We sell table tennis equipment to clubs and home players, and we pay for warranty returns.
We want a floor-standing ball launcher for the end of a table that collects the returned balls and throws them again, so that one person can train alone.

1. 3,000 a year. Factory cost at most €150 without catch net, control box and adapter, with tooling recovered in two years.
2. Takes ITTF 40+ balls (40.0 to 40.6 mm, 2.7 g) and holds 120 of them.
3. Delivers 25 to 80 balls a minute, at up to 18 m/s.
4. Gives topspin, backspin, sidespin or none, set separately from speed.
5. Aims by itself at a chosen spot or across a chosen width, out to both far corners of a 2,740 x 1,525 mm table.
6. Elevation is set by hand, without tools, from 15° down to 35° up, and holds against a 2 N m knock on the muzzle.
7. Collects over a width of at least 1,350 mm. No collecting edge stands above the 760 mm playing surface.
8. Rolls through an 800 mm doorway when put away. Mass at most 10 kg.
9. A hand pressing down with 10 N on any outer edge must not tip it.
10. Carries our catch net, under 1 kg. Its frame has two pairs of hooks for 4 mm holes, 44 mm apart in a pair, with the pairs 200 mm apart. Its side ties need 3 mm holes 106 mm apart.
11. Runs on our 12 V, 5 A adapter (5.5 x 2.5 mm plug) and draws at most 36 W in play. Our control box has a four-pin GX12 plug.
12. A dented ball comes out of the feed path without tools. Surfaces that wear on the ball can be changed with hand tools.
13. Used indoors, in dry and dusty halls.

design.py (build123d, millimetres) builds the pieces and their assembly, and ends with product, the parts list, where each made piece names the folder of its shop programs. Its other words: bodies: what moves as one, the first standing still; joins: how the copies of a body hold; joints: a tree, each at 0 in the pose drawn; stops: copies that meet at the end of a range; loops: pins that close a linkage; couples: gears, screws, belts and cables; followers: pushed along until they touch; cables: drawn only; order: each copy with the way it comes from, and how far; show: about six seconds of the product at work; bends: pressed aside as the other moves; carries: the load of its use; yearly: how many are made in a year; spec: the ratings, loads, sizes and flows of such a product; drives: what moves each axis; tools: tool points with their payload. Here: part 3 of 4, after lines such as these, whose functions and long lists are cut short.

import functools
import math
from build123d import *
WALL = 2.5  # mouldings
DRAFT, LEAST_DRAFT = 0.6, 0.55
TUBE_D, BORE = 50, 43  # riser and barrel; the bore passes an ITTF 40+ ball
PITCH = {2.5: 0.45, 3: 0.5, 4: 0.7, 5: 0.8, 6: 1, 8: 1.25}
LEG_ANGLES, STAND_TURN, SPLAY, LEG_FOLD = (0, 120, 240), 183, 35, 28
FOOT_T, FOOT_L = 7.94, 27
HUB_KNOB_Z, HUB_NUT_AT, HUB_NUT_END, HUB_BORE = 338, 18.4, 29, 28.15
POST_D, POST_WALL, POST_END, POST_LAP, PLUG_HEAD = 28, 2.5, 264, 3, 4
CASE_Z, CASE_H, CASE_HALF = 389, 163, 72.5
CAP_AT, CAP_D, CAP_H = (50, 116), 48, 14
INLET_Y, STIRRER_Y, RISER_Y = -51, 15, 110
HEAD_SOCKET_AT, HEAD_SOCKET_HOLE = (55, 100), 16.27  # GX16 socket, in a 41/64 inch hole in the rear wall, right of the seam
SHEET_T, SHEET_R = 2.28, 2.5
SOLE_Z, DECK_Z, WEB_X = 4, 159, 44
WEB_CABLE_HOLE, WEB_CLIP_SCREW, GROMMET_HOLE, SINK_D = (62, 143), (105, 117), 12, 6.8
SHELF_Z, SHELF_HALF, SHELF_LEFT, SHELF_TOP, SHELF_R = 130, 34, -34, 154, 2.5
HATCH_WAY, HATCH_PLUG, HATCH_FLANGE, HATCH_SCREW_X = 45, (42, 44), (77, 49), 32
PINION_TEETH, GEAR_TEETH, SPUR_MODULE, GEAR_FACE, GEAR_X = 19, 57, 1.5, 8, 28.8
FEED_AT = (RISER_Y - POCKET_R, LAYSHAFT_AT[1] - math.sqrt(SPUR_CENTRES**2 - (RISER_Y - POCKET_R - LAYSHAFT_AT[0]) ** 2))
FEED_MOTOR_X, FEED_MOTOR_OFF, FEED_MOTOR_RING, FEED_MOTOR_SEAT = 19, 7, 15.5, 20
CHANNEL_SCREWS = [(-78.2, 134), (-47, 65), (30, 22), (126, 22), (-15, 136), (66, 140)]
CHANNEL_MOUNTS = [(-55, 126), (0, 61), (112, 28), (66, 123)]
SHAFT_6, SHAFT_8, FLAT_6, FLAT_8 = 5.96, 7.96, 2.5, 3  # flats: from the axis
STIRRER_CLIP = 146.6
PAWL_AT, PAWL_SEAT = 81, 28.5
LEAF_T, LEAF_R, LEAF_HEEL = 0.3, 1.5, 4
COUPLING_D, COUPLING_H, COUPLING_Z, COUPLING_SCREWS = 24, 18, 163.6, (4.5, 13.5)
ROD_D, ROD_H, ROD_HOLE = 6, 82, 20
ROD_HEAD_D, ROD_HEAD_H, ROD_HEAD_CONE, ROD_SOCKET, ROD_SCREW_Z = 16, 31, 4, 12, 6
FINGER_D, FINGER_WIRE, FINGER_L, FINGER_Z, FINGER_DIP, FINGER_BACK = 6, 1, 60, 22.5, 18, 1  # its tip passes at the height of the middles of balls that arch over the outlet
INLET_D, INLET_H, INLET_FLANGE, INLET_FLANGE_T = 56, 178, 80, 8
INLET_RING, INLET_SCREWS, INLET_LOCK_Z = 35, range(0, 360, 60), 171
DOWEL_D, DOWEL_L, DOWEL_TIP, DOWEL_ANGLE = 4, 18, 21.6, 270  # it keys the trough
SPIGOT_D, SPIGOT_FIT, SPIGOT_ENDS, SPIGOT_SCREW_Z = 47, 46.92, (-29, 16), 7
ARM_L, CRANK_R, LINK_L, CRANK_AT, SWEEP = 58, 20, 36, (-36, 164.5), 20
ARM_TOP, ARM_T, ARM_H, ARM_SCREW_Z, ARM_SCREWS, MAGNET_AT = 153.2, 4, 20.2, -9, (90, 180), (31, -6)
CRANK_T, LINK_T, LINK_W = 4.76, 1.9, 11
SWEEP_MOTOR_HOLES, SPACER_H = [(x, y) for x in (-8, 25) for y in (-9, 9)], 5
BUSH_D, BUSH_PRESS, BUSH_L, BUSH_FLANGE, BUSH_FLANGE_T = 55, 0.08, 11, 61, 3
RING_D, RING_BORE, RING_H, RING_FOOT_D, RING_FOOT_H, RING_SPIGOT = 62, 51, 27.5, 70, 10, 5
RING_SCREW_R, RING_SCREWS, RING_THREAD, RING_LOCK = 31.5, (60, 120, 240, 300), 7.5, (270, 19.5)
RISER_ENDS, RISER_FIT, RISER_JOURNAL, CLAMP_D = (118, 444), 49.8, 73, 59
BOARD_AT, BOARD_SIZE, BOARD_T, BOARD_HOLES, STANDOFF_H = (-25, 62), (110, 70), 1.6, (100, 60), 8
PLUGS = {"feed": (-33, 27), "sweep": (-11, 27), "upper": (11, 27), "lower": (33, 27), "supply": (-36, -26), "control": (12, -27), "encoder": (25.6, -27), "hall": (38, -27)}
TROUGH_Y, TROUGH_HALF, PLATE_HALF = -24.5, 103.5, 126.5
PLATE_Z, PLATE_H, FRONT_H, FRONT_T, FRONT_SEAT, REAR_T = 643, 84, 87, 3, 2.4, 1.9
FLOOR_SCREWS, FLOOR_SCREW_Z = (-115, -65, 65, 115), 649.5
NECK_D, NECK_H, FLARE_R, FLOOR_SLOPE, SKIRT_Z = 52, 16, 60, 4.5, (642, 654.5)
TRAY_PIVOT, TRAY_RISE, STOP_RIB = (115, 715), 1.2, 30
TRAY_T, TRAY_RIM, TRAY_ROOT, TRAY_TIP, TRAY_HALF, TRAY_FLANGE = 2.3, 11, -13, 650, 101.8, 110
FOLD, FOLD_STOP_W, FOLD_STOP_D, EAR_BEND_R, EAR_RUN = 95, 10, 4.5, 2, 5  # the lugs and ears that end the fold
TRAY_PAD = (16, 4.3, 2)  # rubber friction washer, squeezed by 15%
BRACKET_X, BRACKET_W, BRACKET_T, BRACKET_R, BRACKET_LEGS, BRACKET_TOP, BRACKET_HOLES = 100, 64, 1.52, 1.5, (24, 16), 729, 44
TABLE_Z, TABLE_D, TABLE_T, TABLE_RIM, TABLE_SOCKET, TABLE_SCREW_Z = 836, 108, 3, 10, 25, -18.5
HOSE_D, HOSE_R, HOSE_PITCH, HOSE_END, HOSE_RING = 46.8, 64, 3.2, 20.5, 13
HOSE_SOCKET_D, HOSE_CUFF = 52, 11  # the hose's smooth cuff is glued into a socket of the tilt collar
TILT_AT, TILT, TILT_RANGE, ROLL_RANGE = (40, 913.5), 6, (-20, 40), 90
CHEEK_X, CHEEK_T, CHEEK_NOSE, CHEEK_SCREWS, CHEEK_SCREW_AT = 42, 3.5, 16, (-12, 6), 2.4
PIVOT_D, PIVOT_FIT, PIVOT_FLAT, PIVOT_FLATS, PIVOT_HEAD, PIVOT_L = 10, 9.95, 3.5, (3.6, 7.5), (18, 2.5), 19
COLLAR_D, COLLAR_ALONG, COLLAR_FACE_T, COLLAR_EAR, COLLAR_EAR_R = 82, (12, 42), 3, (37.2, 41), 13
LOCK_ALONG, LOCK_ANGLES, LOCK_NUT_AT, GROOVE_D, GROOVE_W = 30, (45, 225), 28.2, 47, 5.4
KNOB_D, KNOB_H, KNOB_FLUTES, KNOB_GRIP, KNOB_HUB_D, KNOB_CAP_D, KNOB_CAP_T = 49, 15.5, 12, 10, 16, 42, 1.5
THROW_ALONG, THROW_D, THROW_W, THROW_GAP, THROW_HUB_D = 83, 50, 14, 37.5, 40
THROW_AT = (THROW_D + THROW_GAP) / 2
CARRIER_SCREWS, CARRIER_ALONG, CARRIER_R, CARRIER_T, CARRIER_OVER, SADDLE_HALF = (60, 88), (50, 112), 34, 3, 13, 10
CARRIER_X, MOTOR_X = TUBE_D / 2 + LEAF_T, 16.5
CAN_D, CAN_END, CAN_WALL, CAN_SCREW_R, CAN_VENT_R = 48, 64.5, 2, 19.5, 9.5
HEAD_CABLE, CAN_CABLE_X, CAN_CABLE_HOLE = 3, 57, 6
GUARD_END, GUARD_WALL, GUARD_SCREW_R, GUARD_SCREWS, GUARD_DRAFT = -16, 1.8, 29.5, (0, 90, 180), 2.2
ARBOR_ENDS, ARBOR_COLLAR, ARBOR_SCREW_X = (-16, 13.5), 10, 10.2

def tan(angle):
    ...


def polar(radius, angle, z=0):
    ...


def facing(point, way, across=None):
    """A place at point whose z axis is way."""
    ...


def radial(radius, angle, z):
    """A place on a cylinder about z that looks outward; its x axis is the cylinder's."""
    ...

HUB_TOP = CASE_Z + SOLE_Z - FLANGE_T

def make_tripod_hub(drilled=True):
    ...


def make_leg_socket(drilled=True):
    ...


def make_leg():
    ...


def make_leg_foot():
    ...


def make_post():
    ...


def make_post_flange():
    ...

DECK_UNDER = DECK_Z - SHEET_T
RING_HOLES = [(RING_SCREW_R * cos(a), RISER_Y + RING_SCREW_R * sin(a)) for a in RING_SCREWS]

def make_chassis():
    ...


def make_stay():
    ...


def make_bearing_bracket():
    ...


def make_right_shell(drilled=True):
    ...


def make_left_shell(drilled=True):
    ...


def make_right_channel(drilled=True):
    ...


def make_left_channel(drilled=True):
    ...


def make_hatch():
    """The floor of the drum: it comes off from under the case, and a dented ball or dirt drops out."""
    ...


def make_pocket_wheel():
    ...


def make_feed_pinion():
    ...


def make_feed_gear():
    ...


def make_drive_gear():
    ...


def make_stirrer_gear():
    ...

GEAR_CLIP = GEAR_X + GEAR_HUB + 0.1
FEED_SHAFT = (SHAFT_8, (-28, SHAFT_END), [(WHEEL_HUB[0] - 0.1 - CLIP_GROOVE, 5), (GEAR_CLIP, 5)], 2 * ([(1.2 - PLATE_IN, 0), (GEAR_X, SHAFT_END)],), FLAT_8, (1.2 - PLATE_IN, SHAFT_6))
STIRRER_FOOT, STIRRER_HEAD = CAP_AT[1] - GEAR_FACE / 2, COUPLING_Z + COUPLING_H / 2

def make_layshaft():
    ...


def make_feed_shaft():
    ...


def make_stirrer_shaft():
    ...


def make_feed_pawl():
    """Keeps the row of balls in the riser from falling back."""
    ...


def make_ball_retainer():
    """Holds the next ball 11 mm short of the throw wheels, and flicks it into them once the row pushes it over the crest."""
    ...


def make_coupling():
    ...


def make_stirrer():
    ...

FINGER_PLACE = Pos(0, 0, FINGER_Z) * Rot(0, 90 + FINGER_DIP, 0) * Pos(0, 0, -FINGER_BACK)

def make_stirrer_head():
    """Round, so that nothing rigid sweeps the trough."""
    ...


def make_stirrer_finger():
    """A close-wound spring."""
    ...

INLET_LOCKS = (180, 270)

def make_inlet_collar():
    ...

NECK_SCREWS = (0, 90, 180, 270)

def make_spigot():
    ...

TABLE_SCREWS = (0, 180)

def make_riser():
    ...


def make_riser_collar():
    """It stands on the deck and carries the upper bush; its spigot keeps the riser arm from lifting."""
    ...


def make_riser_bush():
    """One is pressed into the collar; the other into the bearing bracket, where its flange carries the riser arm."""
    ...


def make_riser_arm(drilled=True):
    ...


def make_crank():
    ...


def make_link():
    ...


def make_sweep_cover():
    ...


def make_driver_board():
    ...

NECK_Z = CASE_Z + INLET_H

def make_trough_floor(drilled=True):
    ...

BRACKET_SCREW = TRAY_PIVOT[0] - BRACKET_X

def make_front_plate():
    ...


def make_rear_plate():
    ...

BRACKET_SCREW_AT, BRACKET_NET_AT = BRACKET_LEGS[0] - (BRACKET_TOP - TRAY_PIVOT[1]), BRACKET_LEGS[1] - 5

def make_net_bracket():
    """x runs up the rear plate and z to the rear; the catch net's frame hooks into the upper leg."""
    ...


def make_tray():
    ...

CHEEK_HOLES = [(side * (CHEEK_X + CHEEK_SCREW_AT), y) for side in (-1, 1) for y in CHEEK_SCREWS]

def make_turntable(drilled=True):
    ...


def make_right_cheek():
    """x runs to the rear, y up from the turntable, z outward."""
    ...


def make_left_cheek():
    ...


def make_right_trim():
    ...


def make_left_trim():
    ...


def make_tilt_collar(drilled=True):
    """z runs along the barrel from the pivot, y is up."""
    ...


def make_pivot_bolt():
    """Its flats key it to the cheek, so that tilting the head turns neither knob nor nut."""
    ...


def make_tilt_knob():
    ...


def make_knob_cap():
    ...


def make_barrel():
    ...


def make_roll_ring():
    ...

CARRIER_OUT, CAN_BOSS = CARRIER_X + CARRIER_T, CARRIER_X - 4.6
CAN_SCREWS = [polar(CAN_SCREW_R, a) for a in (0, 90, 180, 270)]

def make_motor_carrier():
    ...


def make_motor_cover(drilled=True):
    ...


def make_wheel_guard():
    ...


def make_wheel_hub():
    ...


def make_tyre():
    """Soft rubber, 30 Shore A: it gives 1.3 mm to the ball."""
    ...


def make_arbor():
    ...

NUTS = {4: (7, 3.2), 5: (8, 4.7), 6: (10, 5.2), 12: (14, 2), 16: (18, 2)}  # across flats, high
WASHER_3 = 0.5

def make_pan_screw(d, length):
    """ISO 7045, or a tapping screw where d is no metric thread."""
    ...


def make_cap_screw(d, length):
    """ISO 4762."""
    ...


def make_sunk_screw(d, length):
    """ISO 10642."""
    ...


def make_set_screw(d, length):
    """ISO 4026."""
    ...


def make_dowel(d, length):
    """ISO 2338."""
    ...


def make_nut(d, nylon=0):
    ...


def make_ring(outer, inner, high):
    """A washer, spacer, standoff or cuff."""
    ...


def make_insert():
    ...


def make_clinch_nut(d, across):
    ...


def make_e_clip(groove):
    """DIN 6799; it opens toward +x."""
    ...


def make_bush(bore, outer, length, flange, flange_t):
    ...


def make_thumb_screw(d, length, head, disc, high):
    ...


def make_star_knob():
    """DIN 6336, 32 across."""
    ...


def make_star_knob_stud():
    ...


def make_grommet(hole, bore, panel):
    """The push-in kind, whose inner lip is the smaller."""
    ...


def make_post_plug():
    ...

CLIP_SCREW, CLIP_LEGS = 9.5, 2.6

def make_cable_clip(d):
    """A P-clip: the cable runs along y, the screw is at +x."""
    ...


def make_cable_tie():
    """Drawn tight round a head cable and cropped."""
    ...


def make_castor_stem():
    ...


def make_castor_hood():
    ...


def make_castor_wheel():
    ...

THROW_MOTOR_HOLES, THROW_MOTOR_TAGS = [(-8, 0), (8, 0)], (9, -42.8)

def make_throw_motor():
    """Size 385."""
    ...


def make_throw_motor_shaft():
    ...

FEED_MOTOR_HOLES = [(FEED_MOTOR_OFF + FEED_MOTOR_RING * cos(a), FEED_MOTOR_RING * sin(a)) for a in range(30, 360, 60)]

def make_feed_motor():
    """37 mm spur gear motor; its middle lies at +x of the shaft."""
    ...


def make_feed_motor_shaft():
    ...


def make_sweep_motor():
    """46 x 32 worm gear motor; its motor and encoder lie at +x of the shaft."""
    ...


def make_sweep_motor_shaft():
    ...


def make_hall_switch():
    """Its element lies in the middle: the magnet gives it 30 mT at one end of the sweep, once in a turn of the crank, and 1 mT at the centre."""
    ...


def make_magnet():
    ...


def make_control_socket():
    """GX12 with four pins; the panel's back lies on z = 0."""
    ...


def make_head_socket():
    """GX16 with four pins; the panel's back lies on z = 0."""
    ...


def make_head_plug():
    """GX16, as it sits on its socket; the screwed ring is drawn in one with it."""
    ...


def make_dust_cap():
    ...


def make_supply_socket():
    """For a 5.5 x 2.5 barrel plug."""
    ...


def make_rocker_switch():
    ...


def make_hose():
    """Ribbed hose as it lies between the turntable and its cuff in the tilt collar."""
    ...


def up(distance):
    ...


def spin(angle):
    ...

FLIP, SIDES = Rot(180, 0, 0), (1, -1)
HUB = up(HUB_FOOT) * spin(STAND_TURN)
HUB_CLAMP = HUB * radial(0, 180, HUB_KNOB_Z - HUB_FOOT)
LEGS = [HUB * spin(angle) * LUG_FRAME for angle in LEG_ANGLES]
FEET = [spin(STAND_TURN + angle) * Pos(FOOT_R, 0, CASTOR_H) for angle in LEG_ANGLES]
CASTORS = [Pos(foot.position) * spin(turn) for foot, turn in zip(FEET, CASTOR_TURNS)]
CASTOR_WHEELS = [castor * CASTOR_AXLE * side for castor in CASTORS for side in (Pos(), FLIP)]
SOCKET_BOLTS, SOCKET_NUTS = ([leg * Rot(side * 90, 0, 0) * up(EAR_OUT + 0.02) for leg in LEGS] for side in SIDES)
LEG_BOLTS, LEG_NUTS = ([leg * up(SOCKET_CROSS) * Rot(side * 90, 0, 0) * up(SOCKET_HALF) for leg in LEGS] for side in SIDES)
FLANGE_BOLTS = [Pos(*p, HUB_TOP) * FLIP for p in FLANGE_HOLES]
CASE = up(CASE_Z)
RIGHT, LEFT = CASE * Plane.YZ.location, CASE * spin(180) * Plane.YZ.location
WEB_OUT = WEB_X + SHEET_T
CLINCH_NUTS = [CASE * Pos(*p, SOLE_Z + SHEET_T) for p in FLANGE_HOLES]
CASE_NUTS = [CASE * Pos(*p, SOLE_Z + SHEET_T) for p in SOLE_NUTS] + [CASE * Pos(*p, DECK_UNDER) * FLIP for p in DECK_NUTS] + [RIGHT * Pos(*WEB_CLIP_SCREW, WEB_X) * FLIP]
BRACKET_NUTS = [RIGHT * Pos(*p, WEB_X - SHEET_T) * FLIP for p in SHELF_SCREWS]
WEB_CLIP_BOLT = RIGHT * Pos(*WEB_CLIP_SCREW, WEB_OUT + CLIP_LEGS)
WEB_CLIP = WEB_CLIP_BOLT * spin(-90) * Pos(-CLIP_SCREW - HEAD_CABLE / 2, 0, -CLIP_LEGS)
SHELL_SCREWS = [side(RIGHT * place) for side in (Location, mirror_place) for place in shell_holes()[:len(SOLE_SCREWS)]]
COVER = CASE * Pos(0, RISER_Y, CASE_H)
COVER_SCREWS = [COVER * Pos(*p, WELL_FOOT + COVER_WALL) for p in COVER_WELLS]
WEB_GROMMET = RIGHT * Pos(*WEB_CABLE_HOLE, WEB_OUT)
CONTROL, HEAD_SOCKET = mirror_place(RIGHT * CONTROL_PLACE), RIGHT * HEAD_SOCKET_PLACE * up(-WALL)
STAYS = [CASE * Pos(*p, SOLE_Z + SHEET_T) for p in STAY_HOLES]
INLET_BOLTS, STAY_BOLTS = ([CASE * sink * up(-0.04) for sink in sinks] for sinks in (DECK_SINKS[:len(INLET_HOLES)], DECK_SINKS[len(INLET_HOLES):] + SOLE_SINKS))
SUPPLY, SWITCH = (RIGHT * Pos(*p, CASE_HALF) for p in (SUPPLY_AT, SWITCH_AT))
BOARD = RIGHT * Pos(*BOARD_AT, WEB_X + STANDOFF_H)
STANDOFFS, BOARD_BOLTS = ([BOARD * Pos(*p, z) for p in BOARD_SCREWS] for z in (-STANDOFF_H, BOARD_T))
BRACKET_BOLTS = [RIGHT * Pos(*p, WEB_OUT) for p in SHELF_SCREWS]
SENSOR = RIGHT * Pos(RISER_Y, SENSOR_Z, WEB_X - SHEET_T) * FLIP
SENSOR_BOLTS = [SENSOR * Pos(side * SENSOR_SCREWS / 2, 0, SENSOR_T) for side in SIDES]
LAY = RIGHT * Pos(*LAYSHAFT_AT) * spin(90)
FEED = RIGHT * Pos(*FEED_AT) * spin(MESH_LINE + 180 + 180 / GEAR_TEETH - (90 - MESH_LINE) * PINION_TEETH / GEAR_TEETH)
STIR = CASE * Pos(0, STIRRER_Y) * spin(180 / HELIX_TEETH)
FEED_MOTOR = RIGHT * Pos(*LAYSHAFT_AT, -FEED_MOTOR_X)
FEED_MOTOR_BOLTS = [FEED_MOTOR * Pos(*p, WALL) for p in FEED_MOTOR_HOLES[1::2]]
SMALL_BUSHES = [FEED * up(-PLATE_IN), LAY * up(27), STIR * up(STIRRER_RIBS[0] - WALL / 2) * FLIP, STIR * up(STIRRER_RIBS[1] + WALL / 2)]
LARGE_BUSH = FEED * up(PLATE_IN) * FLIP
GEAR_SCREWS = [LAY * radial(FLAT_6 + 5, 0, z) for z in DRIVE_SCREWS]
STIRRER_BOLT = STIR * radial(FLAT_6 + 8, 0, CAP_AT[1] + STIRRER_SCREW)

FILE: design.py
COUPLING_BOLTS = [STIR * radial(tip + 8, 0, COUPLING_Z + z) for tip, z in zip((FLAT_6, ROD_D / 2), COUPLING_SCREWS)]
SMALL_CLIPS = [place * up(z + 0.05) for place, z in ((STIR, STIRRER_CLIP), (LAY, GEAR_CLIP))]
LARGE_CLIPS = [FEED * up(z + 0.05) for z, _ in FEED_SHAFT[2]]
CHANNEL_BOLTS = [RIGHT * Pos(*p, 4.2) for p in CHANNEL_SCREWS]
MOUNT_BOLTS = [RIGHT * Pos(*p, WEB_OUT) for p in CHANNEL_MOUNTS]
PAWL = CASE * facing((-PAWL_SEAT, RISER_Y, PAWL_AT), (-1, 0, 0), (0, 0, 1))
HATCH = CASE * Pos(0, FEED_AT[0], SOLE_Z)
HATCH_BOLTS = [HATCH * Pos(side * HATCH_SCREW_X, 0, -WALL) * FLIP for side in SIDES]
ROD_HEAD = CASE * Pos(0, STIRRER_Y, STIRRER_HEAD + ROD_H - ROD_SOCKET) * spin(-90)
ROD_BOLT, FINGER = ROD_HEAD * radial(ROD_D / 2 + 5, 180, ROD_SCREW_Z), ROD_HEAD * FINGER_PLACE

# inlet, trough and trays
INLET = CASE * Pos(0, INLET_Y, DECK_UNDER)
DOWEL = INLET * radial(DOWEL_TIP, DOWEL_ANGLE, -INLET_FLANGE_T / 2)
INLET_SET, INLET_LOCK = (INLET * radial(SPIGOT_FIT / 2 + length, angle, INLET_LOCK_Z - DECK_UNDER) for length, angle in zip((5, 8), INLET_LOCKS))
NECK = Pos(0, INLET_Y, NECK_Z)
NECK_WASHERS = [NECK * radial(NECK_D / 2 + SPIGOT_SCREW_Z * tan(1) + 0.02, angle, SPIGOT_SCREW_Z) for angle in NECK_SCREWS]
NECK_BOLTS = [washer * up(WASHER_3) for washer in NECK_WASHERS]
FRONT, REAR = (Pos(0, TROUGH_Y, PLATE_Z) * spin(turn) * Plane.XZ.location * up(TROUGH_HALF) for turn in (0, 180))
PLATE_BOLTS = [plate * Pos(x, FLOOR_SCREW_Z - PLATE_Z, t) for plate, t in ((FRONT, FRONT_SEAT), (REAR, REAR_T)) for x in FLOOR_SCREWS]
BRACKETS = [REAR * Pos(side * BRACKET_X, BRACKET_TOP - BRACKET_LEGS[0] - PLATE_Z, REAR_T) * spin(90) for side in SIDES]
NET_BOLTS = [bracket * Pos(BRACKET_SCREW_AT, side * BRACKET_SCREW, BRACKET_T) for bracket, side in zip(BRACKETS, SIDES)]
TRAYS = [Pos(0, TROUGH_Y, TRAY_PIVOT[1]) * spin(turn) * Pos(TRAY_PIVOT[0], 0) * Rot(0, -TRAY_RISE, 0) for turn in (0, 180)]
FRONT_PIVOTS, REAR_PIVOTS = ([plate * Pos(side * way * TRAY_PIVOT[0], TRAY_PIVOT[1] - PLATE_Z) for side in SIDES] for plate, way in ((FRONT, 1), (REAR, -1)))
TRAY_INSIDE = TRAY_HALF - TRAY_T - TROUGH_HALF - 0.2
TRAY_PADS = [pivot * FLIP for pivot in FRONT_PIVOTS + REAR_PIVOTS]
TRAY_WASHERS = [pad * up(-TRAY_INSIDE) for pad in TRAY_PADS]
TRAY_BOLTS = [pivot * up(FRONT_T) for pivot in FRONT_PIVOTS] + [washer * up(0.8) for washer in TRAY_WASHERS[2:]]
TRAY_NUTS = [washer * up(0.8) for washer in TRAY_WASHERS[:2]] + [pivot * up(REAR_T + BRACKET_T) for pivot in REAR_PIVOTS]

# sweep: the crank stands where its link reaches the centred arm
RISER = CASE * Pos(0, RISER_Y)
ARM = RISER * up(ARM_TOP)
RING = RISER * up(DECK_Z)
RISER_BUSHES = [RISER * up(SHELF_Z), RING * up(RING_H)]
MAGNET = ARM * radial(MAGNET_AT[0], -SWEEP, MAGNET_AT[1])
ARM_BOLTS = [ARM * radial(CLAMP_D / 2 + ARM_SCREW_Z * tan(DRAFT), angle, ARM_SCREW_Z) for angle in ARM_SCREWS]
RING_BOLTS = [CASE * Pos(*p, DECK_UNDER) * FLIP for p in RING_HOLES]
RING_SET = RING * radial((BUSH_D + BUSH_PRESS) / 2 + 4, *RING_LOCK)
SWEEP_MOTOR = CASE * Pos(*CRANK_AT, DECK_Z + SPACER_H) * FLIP
SPACERS, SWEEP_MOTOR_BOLTS = ([SWEEP_MOTOR * Pos(*p, z) for p in SWEEP_MOTOR_HOLES] for z in (0, SPACER_H + SHEET_T))
ARM_PIN = Vector(0, RISER_Y + ARM_L) - Vector(CRANK_AT)
CRANK_TURN = math.degrees(math.atan2(ARM_PIN.Y, ARM_PIN.X) + math.acos((CRANK_R**2 + ARM_PIN.length**2 - LINK_L**2) / (2 * CRANK_R * ARM_PIN.length)))
CRANK = CASE * Pos(*CRANK_AT, ARM_TOP - ARM_T) * spin(CRANK_TURN)
LINK_SLEEVES = [place * up(-2.5) * FLIP for place in (CRANK * Pos(CRANK_R, 0), ARM * Pos(0, ARM_L, -ARM_T))]
LINK_BOLTS = [sleeve * up(1.5) for sleeve in LINK_SLEEVES]
LINK = facing(LINK_SLEEVES[0].position + (0, 0, 0.05), (0, 0, 1), LINK_SLEEVES[1].position - LINK_SLEEVES[0].position)
CRANK_BOLT = CRANK * radial(FLAT_6 + 4, 180, CRANK_T / 2)

# head
TABLE = Pos(0, RISER_Y, TABLE_Z)
TABLE_SEAT = CLAMP_D / 2 - 0.05
TABLE_BOLT, CLIP_BOLT = (TABLE * radial(TABLE_SEAT + t, angle, TABLE_SCREW_Z) for t, angle in zip((0, CLIP_LEGS), TABLE_SCREWS))
CABLE_CLIP = CLIP_BOLT * spin(180) * Pos(-CLIP_SCREW, 0, -CLIP_LEGS)
CHEEKS = [TABLE * spin(turn) * Plane.YZ.location * up(CHEEK_X) for turn in (0, 180)]
CHEEK_BOLTS = [TABLE * Pos(*p, -TABLE_T) * FLIP for p in CHEEK_HOLES]
HEAD = Pos(0, *TILT_AT) * Rot(90 - TILT, 0, 0)
RIGHT_PIVOT, LEFT_PIVOT = (HEAD * radial(0, angle, 0) for angle in (0, 180))
PIVOT_BOLTS = [facing((side * (COLLAR_EAR[0] + 0.03), *TILT_AT), (side, 0, 0), (0, 1, 0)) for side in SIDES]
FRICTION_WASHERS = [pivot * up(COLLAR_EAR[1]) for pivot in (RIGHT_PIVOT, LEFT_PIVOT)]
KNOB, PIVOT_WASHER = (pivot * up(CHEEK_X + CHEEK_T) for pivot in (LEFT_PIVOT, RIGHT_PIVOT))
LOCK_NUTS = [HEAD * radial(LOCK_NUT_AT - 0.07, angle, LOCK_ALONG) for angle in LOCK_ANGLES]
ROLL_LOCK, ROLL_KEEPER = (HEAD * radial(GROOVE_D / 2 + length, angle, LOCK_ALONG) for length, angle in zip((20, 12.3), LOCK_ANGLES))
UNITS = [HEAD * spin(turn) * Pos(0, THROW_AT, THROW_ALONG) * Rot(0, 90, 0) for turn in (0, 180)]
RETAINERS = [HEAD * radial(TUBE_D / 2, angle, CARRIER_SCREWS[1]) * spin(180) for angle in (0, 180)]
CARRIER_BOLTS = [unit * Pos(THROW_ALONG - along, -THROW_AT, CARRIER_OUT) for unit in UNITS for along in CARRIER_SCREWS]
THROW_MOTORS = [unit * up(MOTOR_X) * FLIP for unit in UNITS]
THROW_MOTOR_BOLTS = [motor * Pos(*p, WALL) for motor in THROW_MOTORS for p in THROW_MOTOR_HOLES]
ARBOR_BOLTS = [unit * radial(1.15 + 4, 0, ARBOR_SCREW_X) for unit in UNITS]
WHEEL_WASHERS, WHEEL_NUTS = ([unit * FLIP * up(THROW_W / 2 + t) for unit in UNITS] for t in (0, 1.6))
CANS = [unit * spin(turn) for unit, turn in zip(UNITS, (-90, 0))]  # the cables leave down and to the rear
LEAD_GROMMETS = [can * radial(CAN_D / 2 - 0.26, 45, CAN_CABLE_X) for can in CANS]
LEAD_TIES = [grommet * up(-CAN_WALL - 1.5) for grommet in LEAD_GROMMETS]  # behind the grommets they take the cables' pull
CAN_BOLTS = [unit * Pos(p) * up(CARRIER_OUT + 2) for unit in UNITS for p in CAN_SCREWS]
GUARD_BOLTS = [unit * Pos(polar(GUARD_SCREW_R, angle, CARRIER_OUT)) for unit in UNITS for angle in GUARD_SCREWS]

if __name__ == "__main__":
    socket, leg, foot, tray, net_bracket, riser_bush = make_leg_socket(), make_leg(), make_leg_foot(), make_tray(), make_net_bracket(), make_riser_bush()
    carrier, can, guard, wheel_hub, tyre, arbor, retainer = make_motor_carrier(), make_motor_cover(), make_wheel_guard(), make_wheel_hub(), make_tyre(), make_arbor(), make_ball_retainer()
    stay, pivot_bolt, tray_pad = make_stay(), make_pivot_bolt(), make_ring(*TRAY_PAD)
    castor_stem, castor_hood, castor_wheel, throw_motor, throw_shaft = make_castor_stem(), make_castor_hood(), make_castor_wheel(), make_throw_motor(), make_throw_motor_shaft()
    m25x5, m3x5, m3x6, m3x8, m3x10 = (make_pan_screw(*size) for size in ((2.5, 5), (3, 5), (3, 6), (3, 8), (3, 10)))
    m4x8, m4x10, m4x16 = (make_pan_screw(4, length) for length in (8, 10, 16))
    st22x95, st29x65, st29x95, st35x95 = (make_pan_screw(*size) for size in ((2.2, 9.5), (2.9, 6.5), (2.9, 9.5), (3.5, 9.5)))
    set3x4, set4x5, set4x8 = (make_set_screw(*size) for size in ((3, 4), (4, 5), (4, 8)))
    cap4x35, cap5x35, cap5x10, sunk3x8, thumb4x8 = make_cap_screw(4, 35), make_cap_screw(5, 35), make_cap_screw(5, 10), make_sunk_screw(3, 8), make_thumb_screw(4, 8, 13, 4, 5)
    nut5, nut6, lock4, lock5, panel_nut = make_nut(5), make_nut(6), make_nut(4, nylon=1.8), make_nut(5, nylon=1.5), make_nut(12)
    washer6, nylon4, friction, spacer, standoff = make_ring(12, 6.4, 1.6), make_ring(9, 4.3, 0.8), make_ring(2 * COLLAR_EAR_R, PIVOT_D + 0.2, 1), make_ring(6, 3.2, SPACER_H), make_ring(4.2, 3, STANDOFF_H)
    clinch4, clinch5, lock6, washer3 = make_clinch_nut(4, 7.9), make_clinch_nut(5, 8.7), make_nut(6, nylon=1.8), make_ring(7, 3.2, WASHER_3)
    grommet, lead_grommet, tie = make_grommet(GROMMET_HOLE, 6, SHEET_T), make_grommet(CAN_CABLE_HOLE, 3, CAN_WALL + 0.45), make_cable_tie()
    clip4, clip5, bush6, sleeve = make_e_clip(4), make_e_clip(5), make_bush(6, 8, 6, 12, 1), make_bush(3, 6, 4, 9, 1.5)
    assembly = Compound(children=[
        HUB * make_tripod_hub(),  # Tripod hub-1
        HUB_CLAMP * up(HUB_NUT_AT + 0.15) * nut6,  # Hub nut-1
        HUB_CLAMP * up(POST_D / 2 + 20) * make_star_knob(),  # Star knob-1
        HUB_CLAMP * up(POST_D / 2 + 20) * make_star_knob_stud(),  # Star knob stud-1
        *[place * socket for place in LEGS],  # Leg socket
        *[place * leg for place in LEGS],  # Leg
        *[place * foot for place in FEET],  # Leg foot
        *[place * cap5x35 for place in SOCKET_BOLTS],  # Socket bolt
        *[place * lock5 for place in SOCKET_NUTS],  # Socket nut
        *[place * cap4x35 for place in LEG_BOLTS],  # Leg bolt
        *[place * lock4 for place in LEG_NUTS],  # Leg nut
        *[place * castor_stem for place in CASTORS],  # Castor stem
        *[place * castor_hood for place in CASTORS],  # Castor hood
        *[place * castor_wheel for place in CASTOR_WHEELS],  # Castor wheel
        up(POST_END) * make_post(),  # Post-1
        up(POST_END) * FLIP * make_post_plug(),  # Post plug-1
        up(HUB_TOP) * make_post_flange(),  # Post flange-1
        *[place * cap5x10 for place in FLANGE_BOLTS],  # Flange screw
        CASE * make_chassis(),  # Chassis-1
        *[place * clinch5 for place in CLINCH_NUTS],  # Clinch nut
        *[place * clinch4 for place in CASE_NUTS],  # Case nut
        *[place * clinch4 for place in BRACKET_NUTS],  # Bracket nut
        *[place * stay for place in STAYS],  # Stay
        *[place * sunk3x8 for place in STAY_BOLTS],  # Stay screw
        CASE * make_bearing_bracket(),  # Bearing bracket-1
        *[place * m4x8 for place in BRACKET_BOLTS],  # Bracket screw with lock patch
        SENSOR * make_hall_switch(),  # Hall switch-1
        *[place * m3x5 for place in SENSOR_BOLTS],  # Sensor screw
        WEB_GROMMET * grommet,  # Web grommet-1
        WEB_CLIP * make_cable_clip(2 * HEAD_CABLE),  # Web clip-1
        WEB_CLIP_BOLT * m4x8,  # Web clip screw-1
        *[place * standoff for place in STANDOFFS],  # Standoff
        BOARD * make_driver_board(),  # Driver board-1
        *[place * m3x5 for place in BOARD_BOLTS],  # Board screw
        RIGHT * make_right_shell(),  # Right shell-1
        LEFT * make_left_shell(),  # Left shell-1
        *[place * m4x8 for place in SHELL_SCREWS],  # Shell screw
        SUPPLY * make_supply_socket(),  # Supply socket-1
        SUPPLY * FLIP * up(WALL) * panel_nut,  # Supply socket nut-1
        SWITCH * make_rocker_switch(),  # Power switch-1
        CONTROL * up(-WALL) * make_control_socket(),  # Control socket-1
        CONTROL * panel_nut,  # Control socket nut-1
        CONTROL * up(2.2) * make_dust_cap(),  # Dust cap-1
        HEAD_SOCKET * make_head_socket(),  # Head socket-1
        HEAD_SOCKET * up(WALL) * make_nut(16),  # Head socket nut-1
        HEAD_SOCKET * make_head_plug(),  # Head plug-1
        COVER * make_sweep_cover(),  # Sweep cover-1
        *[place * m4x10 for place in COVER_SCREWS],  # Cover screw
        RIGHT * make_right_channel(),  # Right channel-1
        LEFT * make_left_channel(),  # Left channel-1
        *[place * st29x95 for place in CHANNEL_BOLTS],  # Channel screw
        *[place * st35x95 for place in MOUNT_BOLTS],  # Mount screw

        HATCH * make_hatch(),  # Hatch-1
        *[place * thumb4x8 for place in HATCH_BOLTS],  # Hatch screw
        *[place * bush6 for place in SMALL_BUSHES],  # Small bush
        LARGE_BUSH * make_bush(8, 10, 7.5, 15, 1),  # Large bush-1
        FEED_MOTOR * make_feed_motor(),  # Feed motor-1
        LAY * up(-FEED_MOTOR_X) * make_feed_motor_shaft(),  # Feed motor shaft-1
        *[place * m3x5 for place in FEED_MOTOR_BOLTS],  # Feed motor screw with lock patch
        LAY * make_drive_gear(),  # Drive gear-1
        LAY * make_layshaft(),  # Layshaft-1
        LAY * up(GEAR_X) * make_feed_pinion(),  # Feed pinion-1
        FEED * make_feed_shaft(),  # Feed shaft-1
        FEED * make_pocket_wheel(),  # Pocket wheel-1
        FEED * up(GEAR_X) * make_feed_gear(),  # Feed gear-1
        STIR * up(STIRRER_FOOT) * make_stirrer_shaft(),  # Stirrer shaft-1
        STIR * up(CAP_AT[1]) * make_stirrer_gear(),  # Stirrer gear-1
        STIR * up(COUPLING_Z) * make_coupling(),  # Coupling-1
        STIR * up(STIRRER_HEAD) * make_stirrer(),  # Stirrer-1
        ROD_HEAD * make_stirrer_head(),  # Stirrer head-1
        ROD_BOLT * set4x5,  # Stirrer head screw with lock patch-1
        FINGER * make_stirrer_finger(),  # Stirrer finger-1
        *[place * set4x5 for place in GEAR_SCREWS],  # Gear screw with lock patch
        STIRRER_BOLT * set4x8,  # Stirrer screw with lock patch-1
        *[place * set4x8 for place in COUPLING_BOLTS],  # Coupling screw with lock patch
        *[place * clip4 for place in SMALL_CLIPS],  # Small clip
        *[place * clip5 for place in LARGE_CLIPS],  # Large clip
        PAWL * make_feed_pawl(),  # Feed pawl-1
        PAWL * up(LEAF_T) * st29x65,  # Pawl screw-1
        INLET * make_inlet_collar(),  # Inlet collar-1
        *[place * sunk3x8 for place in INLET_BOLTS],  # Inlet screw
        DOWEL * make_dowel(DOWEL_D, DOWEL_L),  # Inlet dowel-1
        INLET_SET * set4x5,  # Inlet set screw-1
        INLET_LOCK * thumb4x8,  # Inlet thumb screw-1
        NECK * make_spigot(),  # Spigot-1
        NECK * make_trough_floor(),  # Trough floor-1
        *[place * washer3 for place in NECK_WASHERS],  # Neck washer
        *[place * m3x5 for place in NECK_BOLTS],  # Neck screw
        FRONT * make_front_plate(),  # Front plate-1
        REAR * make_rear_plate(),  # Rear plate-1
        *[place * st35x95 for place in PLATE_BOLTS],  # Plate screw
        *[place * net_bracket for place in BRACKETS],  # Net bracket
        *[place * m3x5 for place in NET_BOLTS],  # Net bracket screw
        *[place * tray for place in TRAYS],  # Tray
        *[place * tray_pad for place in TRAY_PADS],  # Tray friction washer
        *[place * nylon4 for place in TRAY_WASHERS],  # Tray washer
        *[place * m4x16 for place in TRAY_BOLTS],  # Tray bolt
        *[place * lock4 for place in TRAY_NUTS],  # Tray nut
        *[place * riser_bush for place in RISER_BUSHES],  # Riser bush
        RISER * up(RISER_ENDS[0]) * make_riser(),  # Riser-1
        RING * make_riser_collar(),  # Riser collar-1
        *[place * m3x8 for place in RING_BOLTS],  # Collar foot screw with lock patch
        RING_SET * make_set_screw(4, 4),  # Collar screw with lock patch-1
        ARM * make_riser_arm(),  # Riser arm-1
        *[place * m4x8 for place in ARM_BOLTS],  # Arm screw with lock patch
        ARM * Pos(0, ARM_L) * make_insert(),  # Arm insert-1
        MAGNET * make_magnet(),  # Magnet-1
        SWEEP_MOTOR * make_sweep_motor(),  # Sweep motor-1
        SWEEP_MOTOR * spin(180 - CRANK_TURN) * make_sweep_motor_shaft(),  # Sweep motor shaft-1
        *[place * spacer for place in SPACERS],  # Spacer
        *[place * m3x10 for place in SWEEP_MOTOR_BOLTS],  # Sweep motor screw with lock patch
        CRANK * make_crank(),  # Crank-1
        CRANK_BOLT * set3x4,  # Crank screw with lock patch-1
        LINK * make_link(),  # Link-1
        *[place * sleeve for place in LINK_SLEEVES],  # Link sleeve
        *[place * m3x8 for place in LINK_BOLTS],  # Link screw with lock patch
        TABLE * make_turntable(),  # Turntable-1
        TABLE_BOLT * thumb4x8,  # Turntable thumb screw-1
        CABLE_CLIP * make_cable_clip(HEAD_CABLE),  # Cable clip-1
        CLIP_BOLT * make_thumb_screw(4, 10, 13, 4, 5),  # Clip thumb screw-1
        TABLE * make_hose(),  # Hose-1
        HEAD * up(HOSE_END - HOSE_CUFF) * make_ring(HOSE_D, BORE, HOSE_CUFF),  # Hose cuff-1
        CHEEKS[0] * make_right_cheek(),  # Right cheek-1
        CHEEKS[1] * make_left_cheek(),  # Left cheek-1
        CHEEKS[0] * up(CHEEK_T) * make_right_trim(),  # Right trim-1
        CHEEKS[1] * up(CHEEK_T) * make_left_trim(),  # Left trim-1
        *[place * st29x95 for place in CHEEK_BOLTS],  # Cheek screw
        HEAD * make_tilt_collar(),  # Tilt collar-1
        *[place * pivot_bolt for place in PIVOT_BOLTS],  # Pivot bolt
        *[place * friction for place in FRICTION_WASHERS],  # Friction washer
        PIVOT_WASHER * make_ring(18, 6.4, 1.6),  # Pivot washer-1
        PIVOT_WASHER * up(1.6) * lock6,  # Pivot nut-1
        KNOB * make_tilt_knob(),  # Tilt knob-1
        KNOB * up(3) * nut6,  # Knob nut-1
        KNOB * up(KNOB_H - KNOB_CAP_T) * make_knob_cap(),  # Knob cap-1
        *[place * nut5 for place in LOCK_NUTS],  # Lock nut
        ROLL_LOCK * make_thumb_screw(5, 20, 20, 4, 11.5),  # Roll lock-1
        ROLL_KEEPER * make_set_screw(5, 12),  # Roll keeper with lock patch-1
        HEAD * make_barrel(),  # Barrel-1
        HEAD * make_roll_ring(),  # Roll ring-1
        *[place * retainer for place in RETAINERS],  # Ball retainer
        *[place * carrier for place in UNITS],  # Motor carrier
        *[place * m3x6 for place in CARRIER_BOLTS],  # Carrier screw with lock patch
        *[place * throw_motor for place in THROW_MOTORS],  # Throw motor
        *[place * throw_shaft for place in THROW_MOTORS],  # Throw motor shaft
        *[place * m25x5 for place in THROW_MOTOR_BOLTS],  # Throw motor screw with lock patch
        *[place * arbor for place in UNITS],  # Arbor
        *[place * set3x4 for place in ARBOR_BOLTS],  # Arbor screw with lock patch
        UNITS[0] * wheel_hub,  # Upper hub-1
        UNITS[1] * wheel_hub,  # Lower hub-1
        UNITS[0] * tyre,  # Upper tyre-1
        UNITS[1] * tyre,  # Lower tyre-1
        *[place * washer6 for place in WHEEL_WASHERS],  # Wheel washer
        *[place * lock6 for place in WHEEL_NUTS],  # Wheel nut
        *[place * can for place in CANS],  # Motor cover
        *[place * lead_grommet for place in LEAD_GROMMETS],  # Lead grommet
        *[place * tie for place in LEAD_TIES],  # Cable tie
        *[place * st22x95 for place in CAN_BOLTS],  # Motor cover screw
        *[place * guard for place in UNITS],  # Wheel guard
        *[place * st22x95 for place in GUARD_BOLTS],  # Guard screw
    ])


# ================================================================ the product
def xyz(vector):
    return [round(c, 3) for c in Vector(vector)]


def at(place, *point):
    return xyz((place * Pos(*point)).position)


def way(place, *direction):
    return xyz((place * Pos(*(direction or (0, 0, 1)))).position - place.position)


def copies(name, count):
    return [f"{name}-{k + 1}" for k in range(count)]


def one(*names):
    return [f"{name}-1" for name in names]


def thread(d, place, start, end, male=False, pitch=None):
    return {"male": male, "d": d, "pitch": pitch or PITCH[d], "from": at(place, 0, 0, start), "to": at(place, 0, 0, end)}


def made(folder, material, finish, **more):
    return {"folder": folder, "material": material, "finish": finish, **more}


def unit(name, material, finish, grams, **more):
    return {"bought": name, "material": material, "finish": finish, "grams": grams, **more}


def standard(name, *uses, **more):
    return {use: {"bought": name, **more} for use in uses}


def put(names, direction=None, travel=40, **more):
    step = {"put": [names] if isinstance(names, str) else list(names), **more}
    return {**step, "from": list(direction), "travel": travel} if direction else step


def fit(name, places, travel=12, only=None):
    """One step for each copy, which comes along its own axis."""
    return [put(f"{name}-{k + 1}", way(place), travel) for k, place in enumerate(places) if only is None or k in only]


def group(name, *steps):
    return {"group": name, "steps": list(steps)}


def hinge(name, on, moves, place, **more):
    return {"name": name, "type": "hinge", "on": on, "moves": moves, "at": xyz(place.position), "axis": way(place), **more}


def cable(d, *points, finish="black rubber"):
    return {"d": d, "finish": finish, "through": [[body, xyz(point), xyz(Vector(direction).normalized())] for body, point, direction in points]}


def inside(x, y, z, *direction):
    """A point of a cable in the case."""
    return "frame", (x, y, CASE_Z + z), direction


def plug(name, pole=0):
    """A cable's end in its socket, which opens toward the board's nearer edge."""
    x, y = PLUGS[name]
    return "frame", at(BOARD, x + pole, y, BOARD_T + 2.5), (0, 0, -y)


def throw_lead(k):
    """From a throw motor's tags out through its cover."""
    return [("barrel", at(place := CANS[k] * radial(radius, 45, CAN_CABLE_X)), way(place)) for radius in (8, CAN_D / 2 + 2)]


def head_lead(side):
    """Down behind the case and into the head's plug."""
    x, z = HEAD_SOCKET_AT
    return [inside(x + 2 * side, 228, z + 45, *NZ), *(("frame", at(HEAD_SOCKET, 0, 1.6 * side, along), way(HEAD_SOCKET, *NZ)) for along in (44, 30))]


def socket_lead(side, name):
    """From the head's socket along the web to the board."""
    return [("frame", at(HEAD_SOCKET, 0, 2.7 * side, -12), way(HEAD_SOCKET, *NZ)), inside(62 + 2 * side, 90, 104, 0, -1, 0.2), inside(60 + 2 * side, 40, 120 + 3 * side, *NY), plug(name)]


def sweep_lead(side):
    """From the sweep motor's socket through the case's lip and the clip on the web."""
    return [inside(36.5, 154.7, 176.5 + 2 * side, *PX), inside(48 + 2 * side, 155, 163, *NZ), inside(52 + 2 * side, 142, 143, 0, -1, -1),
            *(("frame", at(WEB_CLIP, side * HEAD_CABLE / 2, y, HEAD_CABLE + 1.2), NY) for y in (5, -5))]


PX, NX, PY, NY, PZ, NZ = (1, 0, 0), (-1, 0, 0), (0, 1, 0), (0, -1, 0), (0, 0, 1), (0, 0, -1)
NYLON, ALUMINIUM, SHEET, STEEL, BAR, ACETAL, STRIP = "PA6-GF30", "aluminium 6061-T6", "steel DC01", "mild steel S235", "free-cutting steel 11SMnPb30", "acetal (POM)", "stainless spring steel 301"
GALVANISED = "galvanised steel DX51D"
BLACK, RED, GREY, SILVER = "black plastic", "#7c1512 gloss paint", "#3b3e43 paint", "#b4b7bb paint"
CASTOR, THROW_MOTOR = "hooded twin castor with brake lever, 40 mm, M8 x 15 stem, 25 kg", "small brushed DC motor 385, 12 V, 9500 rpm, suppressed"
GEAR_MOTOR, WORM_MOTOR = "spur gear motor JGB37-520, 12 V, 100 rpm, 0.35 N m, suppressed", "worm gear motor JGY-370, 12 V, 40 rpm, 0.4 N m, suppressed, with two-channel Hall encoder"
STAR_KNOB, GX12, DC_SOCKET = "star knob 32, M6x20 stud, DIN 6336", "GX12 panel socket with nut, 4 pins, 5 A", "DC panel socket for a 5.5 x 2.5 plug, with nut, 24 V 5 A"
GX16, THUMB_SCREW = "GX16 panel socket with nut, 4 pins, 5 A", "knurled thumb screw M4 x 8, head 13 x 5"
HOSE = "ribbed PVC hose, 43 mm bore, 140 long, with a smooth cuff moulded on one end"
HERE, LEVELS = Pos(), ("Upper", "Lower")
PANEL_NUT = [thread(12, HERE, 0, NUTS[12][1], pitch=1)]

PIECES = {
    "Tripod hub": made("tripod_hub", NYLON, BLACK),
    "Leg socket": made("leg_socket", NYLON, BLACK),
    "Leg": made("leg", STEEL, GREY),
    "Leg foot": made("leg_foot", STEEL, GREY),
    "Post": made("post", STEEL, GREY),
    "Post flange": made("post_flange", STEEL, GREY),
    "Chassis": made("chassis", GALVANISED, "zinc steel"),
    "Stay": made("stay", ALUMINIUM, "aluminium"),
    "Bearing bracket": made("bearing_bracket", GALVANISED, "zinc steel"),
    "Driver board": made("driver_board", "FR4", "green"),
    "Right shell": made("right_shell", "ABS", RED),
    "Left shell": made("left_shell", "ABS", RED),
    "Sweep cover": made("sweep_cover", "ABS", BLACK),
    "Right channel": made("right_channel", "ABS", BLACK),
    "Left channel": made("left_channel", "ABS", BLACK),
    "Hatch": made("hatch", "ABS", BLACK),
    "Drive gear": made("drive_gear", "brass C360", "brass"),
    "Stirrer gear": made("stirrer_gear", ACETAL, "white plastic"),
    "Feed pinion": made("feed_pinion", "PA6", "white plastic"),
    "Feed gear": made("feed_gear", ACETAL, "white plastic"),
    "Pocket wheel": made("pocket_wheel", ACETAL, "white plastic"),
    "Layshaft": made("layshaft", BAR, "steel"),
    "Feed shaft": made("feed_shaft", BAR, "steel"),
    "Stirrer shaft": made("stirrer_shaft", BAR, "steel"),
    "Coupling": made("coupling", ALUMINIUM, "aluminium"),
    "Stirrer": made("stirrer", "stainless steel 304", "stainless steel"),
    "Stirrer head": made("stirrer_head", ALUMINIUM, "aluminium"),
    "Feed pawl": made("feed_pawl", STRIP, "stainless steel", flexible=True),
    "Inlet collar": made("inlet_collar", ALUMINIUM, "aluminium"),
    "Spigot": made("spigot", ALUMINIUM, "aluminium"),
    "Trough floor": made("trough_floor", "ABS", BLACK),
    "Front plate": made("front_plate", "ABS", "#2b2a27 plastic"),
    "Rear plate": made("rear_plate", SHEET, "black paint"),
    "Net bracket": made("net_bracket", SHEET, "black paint"),
    "Tray": made("tray", "ABS", "white plastic"),
    "Riser": made("riser", ALUMINIUM, "aluminium"),
    "Riser bush": made("riser_bush", ACETAL, BLACK),
    "Riser collar": made("riser_collar", ALUMINIUM, "black paint"),
    "Riser arm": made("riser_arm", NYLON, BLACK),
    "Crank": made("crank", STEEL, "blackened steel"),
    "Link": made("link", SHEET, "blackened steel"),
    "Turntable": made("turntable", NYLON, BLACK),
    "Right cheek": made("right_cheek", NYLON, BLACK),
    "Left cheek": made("left_cheek", NYLON, BLACK),
    "Right trim": made("right_trim", "ABS", SILVER),
    "Left trim": made("left_trim", "ABS", SILVER),
    "Tilt collar": made("tilt_collar", NYLON, BLACK),
    "Pivot bolt": made("pivot_bolt", BAR, "blackened steel"),
    "Tilt knob": made("tilt_knob", "ABS", SILVER),
    "Knob cap": made("knob_cap", "ABS", "#3b3e43 plastic"),
    "Barrel": made("barrel", ALUMINIUM, "aluminium"),
    "Roll ring": made("roll_ring", "ABS", BLACK),
    "Ball retainer": made("ball_retainer", STRIP, "stainless steel", flexible=True),
    "Motor carrier": made("motor_carrier", NYLON, BLACK),
    "Motor cover": made("motor_cover", "ABS", BLACK),
    "Wheel guard": made("wheel_guard", "PC", "clear"),
    "Arbor": made("arbor", "brass C360", "brass"),
    "Upper hub": made("wheel_hub", "ABS", "#f07f26 plastic"),
    "Lower hub": made("wheel_hub", "ABS", "#e6401e plastic"),
    "Upper tyre": made("tyre", "rubber NR", "#f07f26 rubber"),
    "Lower tyre": made("tyre", "rubber NR", "#e6401e rubber"),
    "Castor stem": unit(CASTOR, "zinc steel", "zinc steel", 14.7, threads=[thread(8, HERE, 0, 15, True)]),
    "Castor hood": unit(CASTOR, "pa6", BLACK, 20.2),
    "Castor wheel": unit(CASTOR, "pa6", BLACK, 8.7),
    "Star knob": unit(STAR_KNOB, "pa6, glass-filled", BLACK, 9),
    "Star knob stud": unit(STAR_KNOB, "zinc steel", "zinc steel", 7.3, threads=[thread(6, HERE, 0, -20, True)]),
    "Throw motor": unit(THROW_MOTOR, "steel", "zinc steel", 75.2, threads=[thread(2.5, Pos(*p), 0, -3) for p in THROW_MOTOR_HOLES]),
    "Throw motor shaft": unit(THROW_MOTOR, "steel", "steel", 0.5),
    "Feed motor": unit(GEAR_MOTOR, "steel", "zinc steel", 158, threads=[thread(3, Pos(*p), 0, -3) for p in FEED_MOTOR_HOLES]),
    "Feed motor shaft": unit(GEAR_MOTOR, "steel", "steel", 7),
    "Sweep motor": unit(WORM_MOTOR, "zinc alloy", "zinc alloy", 155, threads=[thread(3, Pos(*p), 0, -5) for p in SWEEP_MOTOR_HOLES]),
    "Sweep motor shaft": unit(WORM_MOTOR, "steel", "steel", 8.6),
    "Hall switch": unit("Hall effect sensor in a flat case, 5 V, open collector", "ABS", BLACK, 2),
    "Control socket": unit(GX12, "zinc alloy, nickel plated", "nickel", 6.2, threads=[thread(12, HERE, 0, 9.5, True, 1)]),
    "Control socket nut": unit(GX12, "brass, nickel plated", "nickel", 1, threads=PANEL_NUT),
    "Head socket": unit(GX16, "zinc alloy, nickel plated", "nickel", 11.8, threads=[thread(16, HERE, 0, 11.5, True, 1)]),
    "Head socket nut": unit(GX16, "brass, nickel plated", "nickel", 1.4, threads=[thread(16, HERE, 0, NUTS[16][1], pitch=1)]),
    "Head plug": unit("GX16 cable plug with screwed ring and clamp, 4 contacts, 5 A", "zinc alloy, nickel plated", "nickel", 23.6, threads=[thread(16, HERE, 4.7, 11.7, pitch=1)]),
    "Dust cap": unit("metal dust cap M12 x 1", "brass, nickel plated", "nickel", 3.5, threads=[thread(12, HERE, 0, 4.8, pitch=1)]),
    "Supply socket": unit(DC_SOCKET, "pa6, glass-filled", BLACK, 2.6, threads=[thread(12, HERE, -14, 0, True, 1)]),
    "Supply socket nut": unit(DC_SOCKET, "brass, nickel-plated", "nickel", 1, threads=PANEL_NUT),
    "Small bush": unit("flanged plain bush 6 x 8 x 6, flange 12, plastic", "filled pa6 with solid lubricant", "dark grey plastic", 0.28),
    "Large bush": unit("flanged plain bush 8 x 10 x 7.5, flange 15, plastic", "filled pa6 with solid lubricant", "dark grey plastic", 0.45),
    "Link sleeve": unit("flanged sintered bush 3 x 6 x 4, flange 9 x 1.5", "sintered bronze SINT-A50, oil-soaked", "bronze", 0.9),
    "Spacer": unit("aluminium round spacer M3 x 5, plain, outside 6", "aluminium", "aluminium", 0.27),
    **{name: unit(THUMB_SCREW, "stainless steel 303", "stainless steel", 5, threads=[thread(4, HERE, 0, -8, True)]) for name in ("Inlet thumb screw", "Hatch screw", "Turntable thumb screw")},
    "Clip thumb screw": unit("knurled thumb screw M4 x 10, head 13 x 5", "stainless steel 303", "stainless steel", 5.2, threads=[thread(4, HERE, 0, -10, True)]),
    "Stirrer finger": unit("close-wound coil, stainless spring wire 1 mm, outside 6, cut to 60", "stainless steel 304", "stainless steel", 5.5, flexible=True),
    "Pivot washer": unit("large or penny washer ISO7093 M6, 18 x 1.6, zinc steel", "zinc steel", "zinc steel", 2.8),
    "Roll lock": unit("knurled thumb screw M5 x 20, with collar, head 20 x 11.5", "steel", "blackened steel", 16.7, threads=[thread(5, HERE, 0, -20, True)]),
    "Friction washer": unit("rubber friction washer 10 x 26 x 1", "rubber", "black rubber", 0.55),
    "Tray friction washer": unit("rubber friction washer 4 x 16 x 2, 70 Shore A", "rubber", "black rubber", 0.45),
    "Web grommet": unit("rubber grommet for a 12 mm hole, 12 x 6, 2.3 mm panel", "rubber", "black rubber", 0.8, flexible=True),
    "Lead grommet": unit("rubber grommet for a 6 mm hole, 6 x 3, 2.5 mm panel", "rubber", "black rubber", 0.2, flexible=True),
    "Cable tie": unit("nylon cable tie 2.5 wide, cropped", "pa6", BLACK, 0.08),
    "Web clip": unit("nylon P-clip 6 mm, 10 wide, M4, black", "pa6", BLACK, 0.6, flexible=True),
    "Post plug": unit("tube end plug for tube dia. 28 x 1-2.5", "polyethylene", BLACK, 3.7),
    "Cable clip": unit("nylon P-clip 3 mm, 10 wide, M4, black", "pa6", BLACK, 0.5, flexible=True),
    "Hose": unit(HOSE, "PVC", "#9a9184 plastic", 33, flexible=True),
    "Hose cuff": unit(HOSE, "PVC", "#9a9184 plastic", 3.8),
    **standard("SWITCH rocker", "Power switch"),
    **standard("MAGNET 6x3", "Magnet"),
    # what turns or shakes has screws that are ordered with a locking patch to DIN 267-28, except for the thumb screws
    **standard("ISO7045 M2.5x5", "Throw motor screw with lock patch"),
    **standard("ISO7045 M3x5", "Sensor screw", "Board screw", "Feed motor screw with lock patch", "Neck screw", "Net bracket screw"),
    **standard("ISO7045 M3x6", "Carrier screw with lock patch", finish="blackened steel"),
    **standard("ISO7045 M3x8", "Link screw with lock patch", "Collar foot screw with lock patch"),
    **standard("ISO7045 M3x10", "Sweep motor screw with lock patch"),
    **standard("ISO7045 M4x8", "Bracket screw with lock patch", "Shell screw", "Web clip screw", "Arm screw with lock patch"),
    **standard("ISO7045 M4x10", "Cover screw"),
    **standard("ISO7045 M4x16", "Tray bolt", finish="blackened steel"),
    **standard("TAPPING 2.2x9.5", "Motor cover screw", "Guard screw"),
    **standard("TAPPING 2.9x6.5", "Pawl screw"),
    **standard("TAPPING 2.9x9.5", "Channel screw", "Cheek screw"),
    **standard("TAPPING 3.5x9.5", "Mount screw", "Plate screw"),
    **standard("ISO10642 M3x8", "Inlet screw", "Stay screw"),
    **standard("ISO4762 M4x35", "Leg bolt", finish="blackened steel"),
    **standard("ISO4762 M5x35", "Socket bolt", finish="blackened steel"),
    **standard("ISO4762 M5x10", "Flange screw", finish="blackened steel"),
    **standard("ISO2338 4x18", "Inlet dowel"),
    **standard("ISO4026 M3x4", "Crank screw with lock patch", "Arbor screw with lock patch"),
    **standard("ISO4026 M4x4", "Collar screw with lock patch"),
    **standard("ISO4026 M4x5", "Gear screw with lock patch", "Stirrer head screw with lock patch", "Inlet set screw"),
    **standard("ISO4026 M4x8", "Coupling screw with lock patch", "Stirrer screw with lock patch"),
    **standard("ISO4026 M5x12", "Roll keeper with lock patch"),
    **standard("ISO4032 M5", "Lock nut"),
    **standard("ISO4032 M6", "Hub nut", "Knob nut"),
    **standard("ISO10511 M4", "Leg nut", "Tray nut", finish="blackened steel"),
    **standard("ISO7040 M5", "Socket nut", finish="blackened steel"),
    **standard("ISO7040 M6", "Pivot nut", "Wheel nut"),
    **standard("ISO7089 M3", "Neck washer"),
    **standard("ISO7089 M6", "Wheel washer"),
    **standard("NYLON M4", "Tray washer"),
    **standard("DIN6799 4", "Small clip"),
    **standard("DIN6799 5", "Large clip"),
    **standard("CLINCH M4", "Case nut", "Bracket nut"),
    **standard("CLINCH M5", "Clinch nut"),
    **standard("STANDOFF M3x8", "Standoff"),
    **standard("INSERT M3x4", "Arm insert"),
}

# threads that the shop cuts
for name, threads in {
    "Leg foot": [thread(8, HERE, 0, FOOT_T)],
    "Pivot bolt": [thread(6, HERE, PIVOT_FLATS[1] + 1.5, PIVOT_L, True)],
    "Arbor": [thread(6, HERE, ARBOR_ENDS[0], -THROW_W / 2, True), thread(3, radial(0, 0, ARBOR_SCREW_X), 1.2, ARBOR_COLLAR / 2)],
}.items():
    PIECES[name]["threads"] = threads

BODIES = {
    "frame": one("Chassis"),  # with the stand; the star knob clamps the post at its lowest, from where it can be raised 60 mm
    **{f"leg {k}": [f"{name}-{k}" for name in ("Leg socket", "Leg", "Leg foot", "Leg bolt", "Leg nut", "Castor stem")] for k in (1, 2, 3)},
    **{f"castor {k}": [f"Castor hood-{k}"] for k in (1, 2, 3)},
    **{f"castor wheel {k}": [f"Castor wheel-{k}"] for k in range(1, 7)},
    "feeder": one("Feed shaft", "Pocket wheel", "Feed gear") + copies("Large clip", 2),
    "layshaft": one("Feed motor shaft", "Drive gear", "Layshaft", "Feed pinion") + copies("Gear screw with lock patch", 2) + ["Small clip-2"],
    "stirrer": one("Stirrer shaft", "Stirrer gear", "Coupling", "Stirrer", "Stirrer head", "Small clip", "Stirrer screw with lock patch", "Stirrer head screw with lock patch")
    + copies("Coupling screw with lock patch", 2),
    "finger": one("Stirrer finger"),
    "crank": one("Sweep motor shaft", "Crank", "Crank screw with lock patch", "Link sleeve", "Link screw with lock patch"),
    "link": one("Link"),
    # the hose is glued into the turntable, and its cuff into the tilt collar; it bends between them with a radius of 58 at least
    "riser": one("Riser", "Riser arm", "Arm insert", "Magnet", "Turntable", "Turntable thumb screw", "Cable clip", "Clip thumb screw", "Hose", "Right cheek", "Left cheek", "Right trim", "Left trim")
    + one("Pivot washer", "Pivot nut", "Tilt knob", "Knob nut", "Knob cap") + copies("Pivot bolt", 2) + copies("Friction washer", 2)
    + copies("Arm screw with lock patch", 2) + copies("Cheek screw", 4) + ["Link sleeve-2", "Link screw with lock patch-2"],
    "collar": one("Tilt collar", "Hose cuff", "Roll lock", "Roll keeper with lock patch") + copies("Lock nut", 2),
    "barrel": one("Barrel", "Roll ring") + [copy for name, count in (("Ball retainer", 2), ("Motor carrier", 2), ("Carrier screw with lock patch", 4), ("Throw motor", 2), ("Throw motor screw with lock patch", 4), ("Motor cover", 2),
                                                                     ("Lead grommet", 2), ("Cable tie", 2), ("Motor cover screw", 8), ("Wheel guard", 2), ("Guard screw", 6)) for copy in copies(name, count)],
    **{f"{level.lower()} wheel": one(f"{level} hub", f"{level} tyre") + [f"{name}-{k + 1}" for name in ("Throw motor shaft", "Arbor", "Arbor screw with lock patch", "Wheel washer", "Wheel nut")] for k, level in enumerate(LEVELS)},
    "right tray": ["Tray-1"],
    "left tray": ["Tray-2"],
}

TILT_ENDS = [end - TILT for end in TILT_RANGE]
JOINTS = [
    hinge("feeder", "frame", "feeder", FEED),
    hinge("layshaft", "frame", "layshaft", LAY),
    hinge("stirrer", "frame", "stirrer", STIR * up(CAP_AT[1])),
    # the spring finger dips into the funnel, and bends up where it slides over the floor; a ball bends it aside with 0.5 N
    hinge("finger", "stirrer", "finger", FINGER * up(FINGER_BACK + ROD_HEAD_D / 2) * Rot(90, 0, 0), range=[0, FINGER_DIP + 2], flexes="Stirrer finger-1"),
    hinge("sweep crank", "frame", "crank", CRANK),
    hinge("link", "crank", "link", LINK),
    hinge("sweep", "frame", "riser", ARM),  # crank and link allow 20 degrees each way; the controller stops or reverses the crank for a spot or a narrower sweep
    # the knob and the roll lock are drawn tight, and have no joints of their own
    hinge("tilt", "riser", "collar", HEAD * radial(0, 180, 0), range=TILT_ENDS, holds_by=["Friction washer-2", "Tilt collar-1"]),
    hinge("roll", "collar", "barrel", HEAD * up(LOCK_ALONG), range=[-ROLL_RANGE, ROLL_RANGE], holds_by=["Roll lock-1", "Barrel-1"]),
    hinge("upper wheel", "barrel", "upper wheel", UNITS[0]),
    hinge("lower wheel", "barrel", "lower wheel", UNITS[1]),
    # the pivot nuts are set to 3 N m of friction a tray, twice what its weight asks, so that it stays at any angle
    *(hinge(f"{side} fold", "frame", f"{side} tray", TRAYS[k] * Rot(90, 0, 0), range=[0, FOLD], holds_by=[f"Tray friction washer-{k + 1}", f"Tray-{k + 1}"]) for k, side in enumerate(("right", "left"))),
    # the robot's weight spreads the legs onto their seats; the socket bolts squeeze the ears onto the lugs
    *(hinge(f"leg fold {k + 1}", "frame", f"leg {k + 1}", place * Rot(-90, 0, 0), range=[0, LEG_FOLD], holds_by=[f"Leg socket-{k + 1}", "Tripod hub-1"], lifted=True) for k, place in enumerate(LEGS)),
    # the castors' brake levers work as sold, and are drawn in one with the hoods
    *(hinge(f"swivel {k + 1}", f"leg {k + 1}", f"castor {k + 1}", place) for k, place in enumerate(CASTORS)),
    *(hinge(f"castor wheel {k + 1}", f"castor {k // 2 + 1}", f"castor wheel {k + 1}", place) for k, place in enumerate(CASTOR_WHEELS)),
]


def leg_steps(k):
    n, down = k + 1, way(LEGS[k], *NZ)
    return [put(f"Leg socket-{n}", down), *fit("Socket bolt", SOCKET_BOLTS, 40, [k]), *fit("Socket nut", SOCKET_NUTS, 12, [k]),
            group(f"leg {n}", put(f"Leg-{n}"), put(f"Leg foot-{n}", NZ)), put(f"@leg {n}", down), *fit("Leg bolt", LEG_BOLTS, 40, [k]), *fit("Leg nut", LEG_NUTS, 12, [k]),
            put([f"Castor stem-{n}", f"Castor hood-{n}", f"Castor wheel-{2 * n - 1}", f"Castor wheel-{2 * n}"], NZ)]
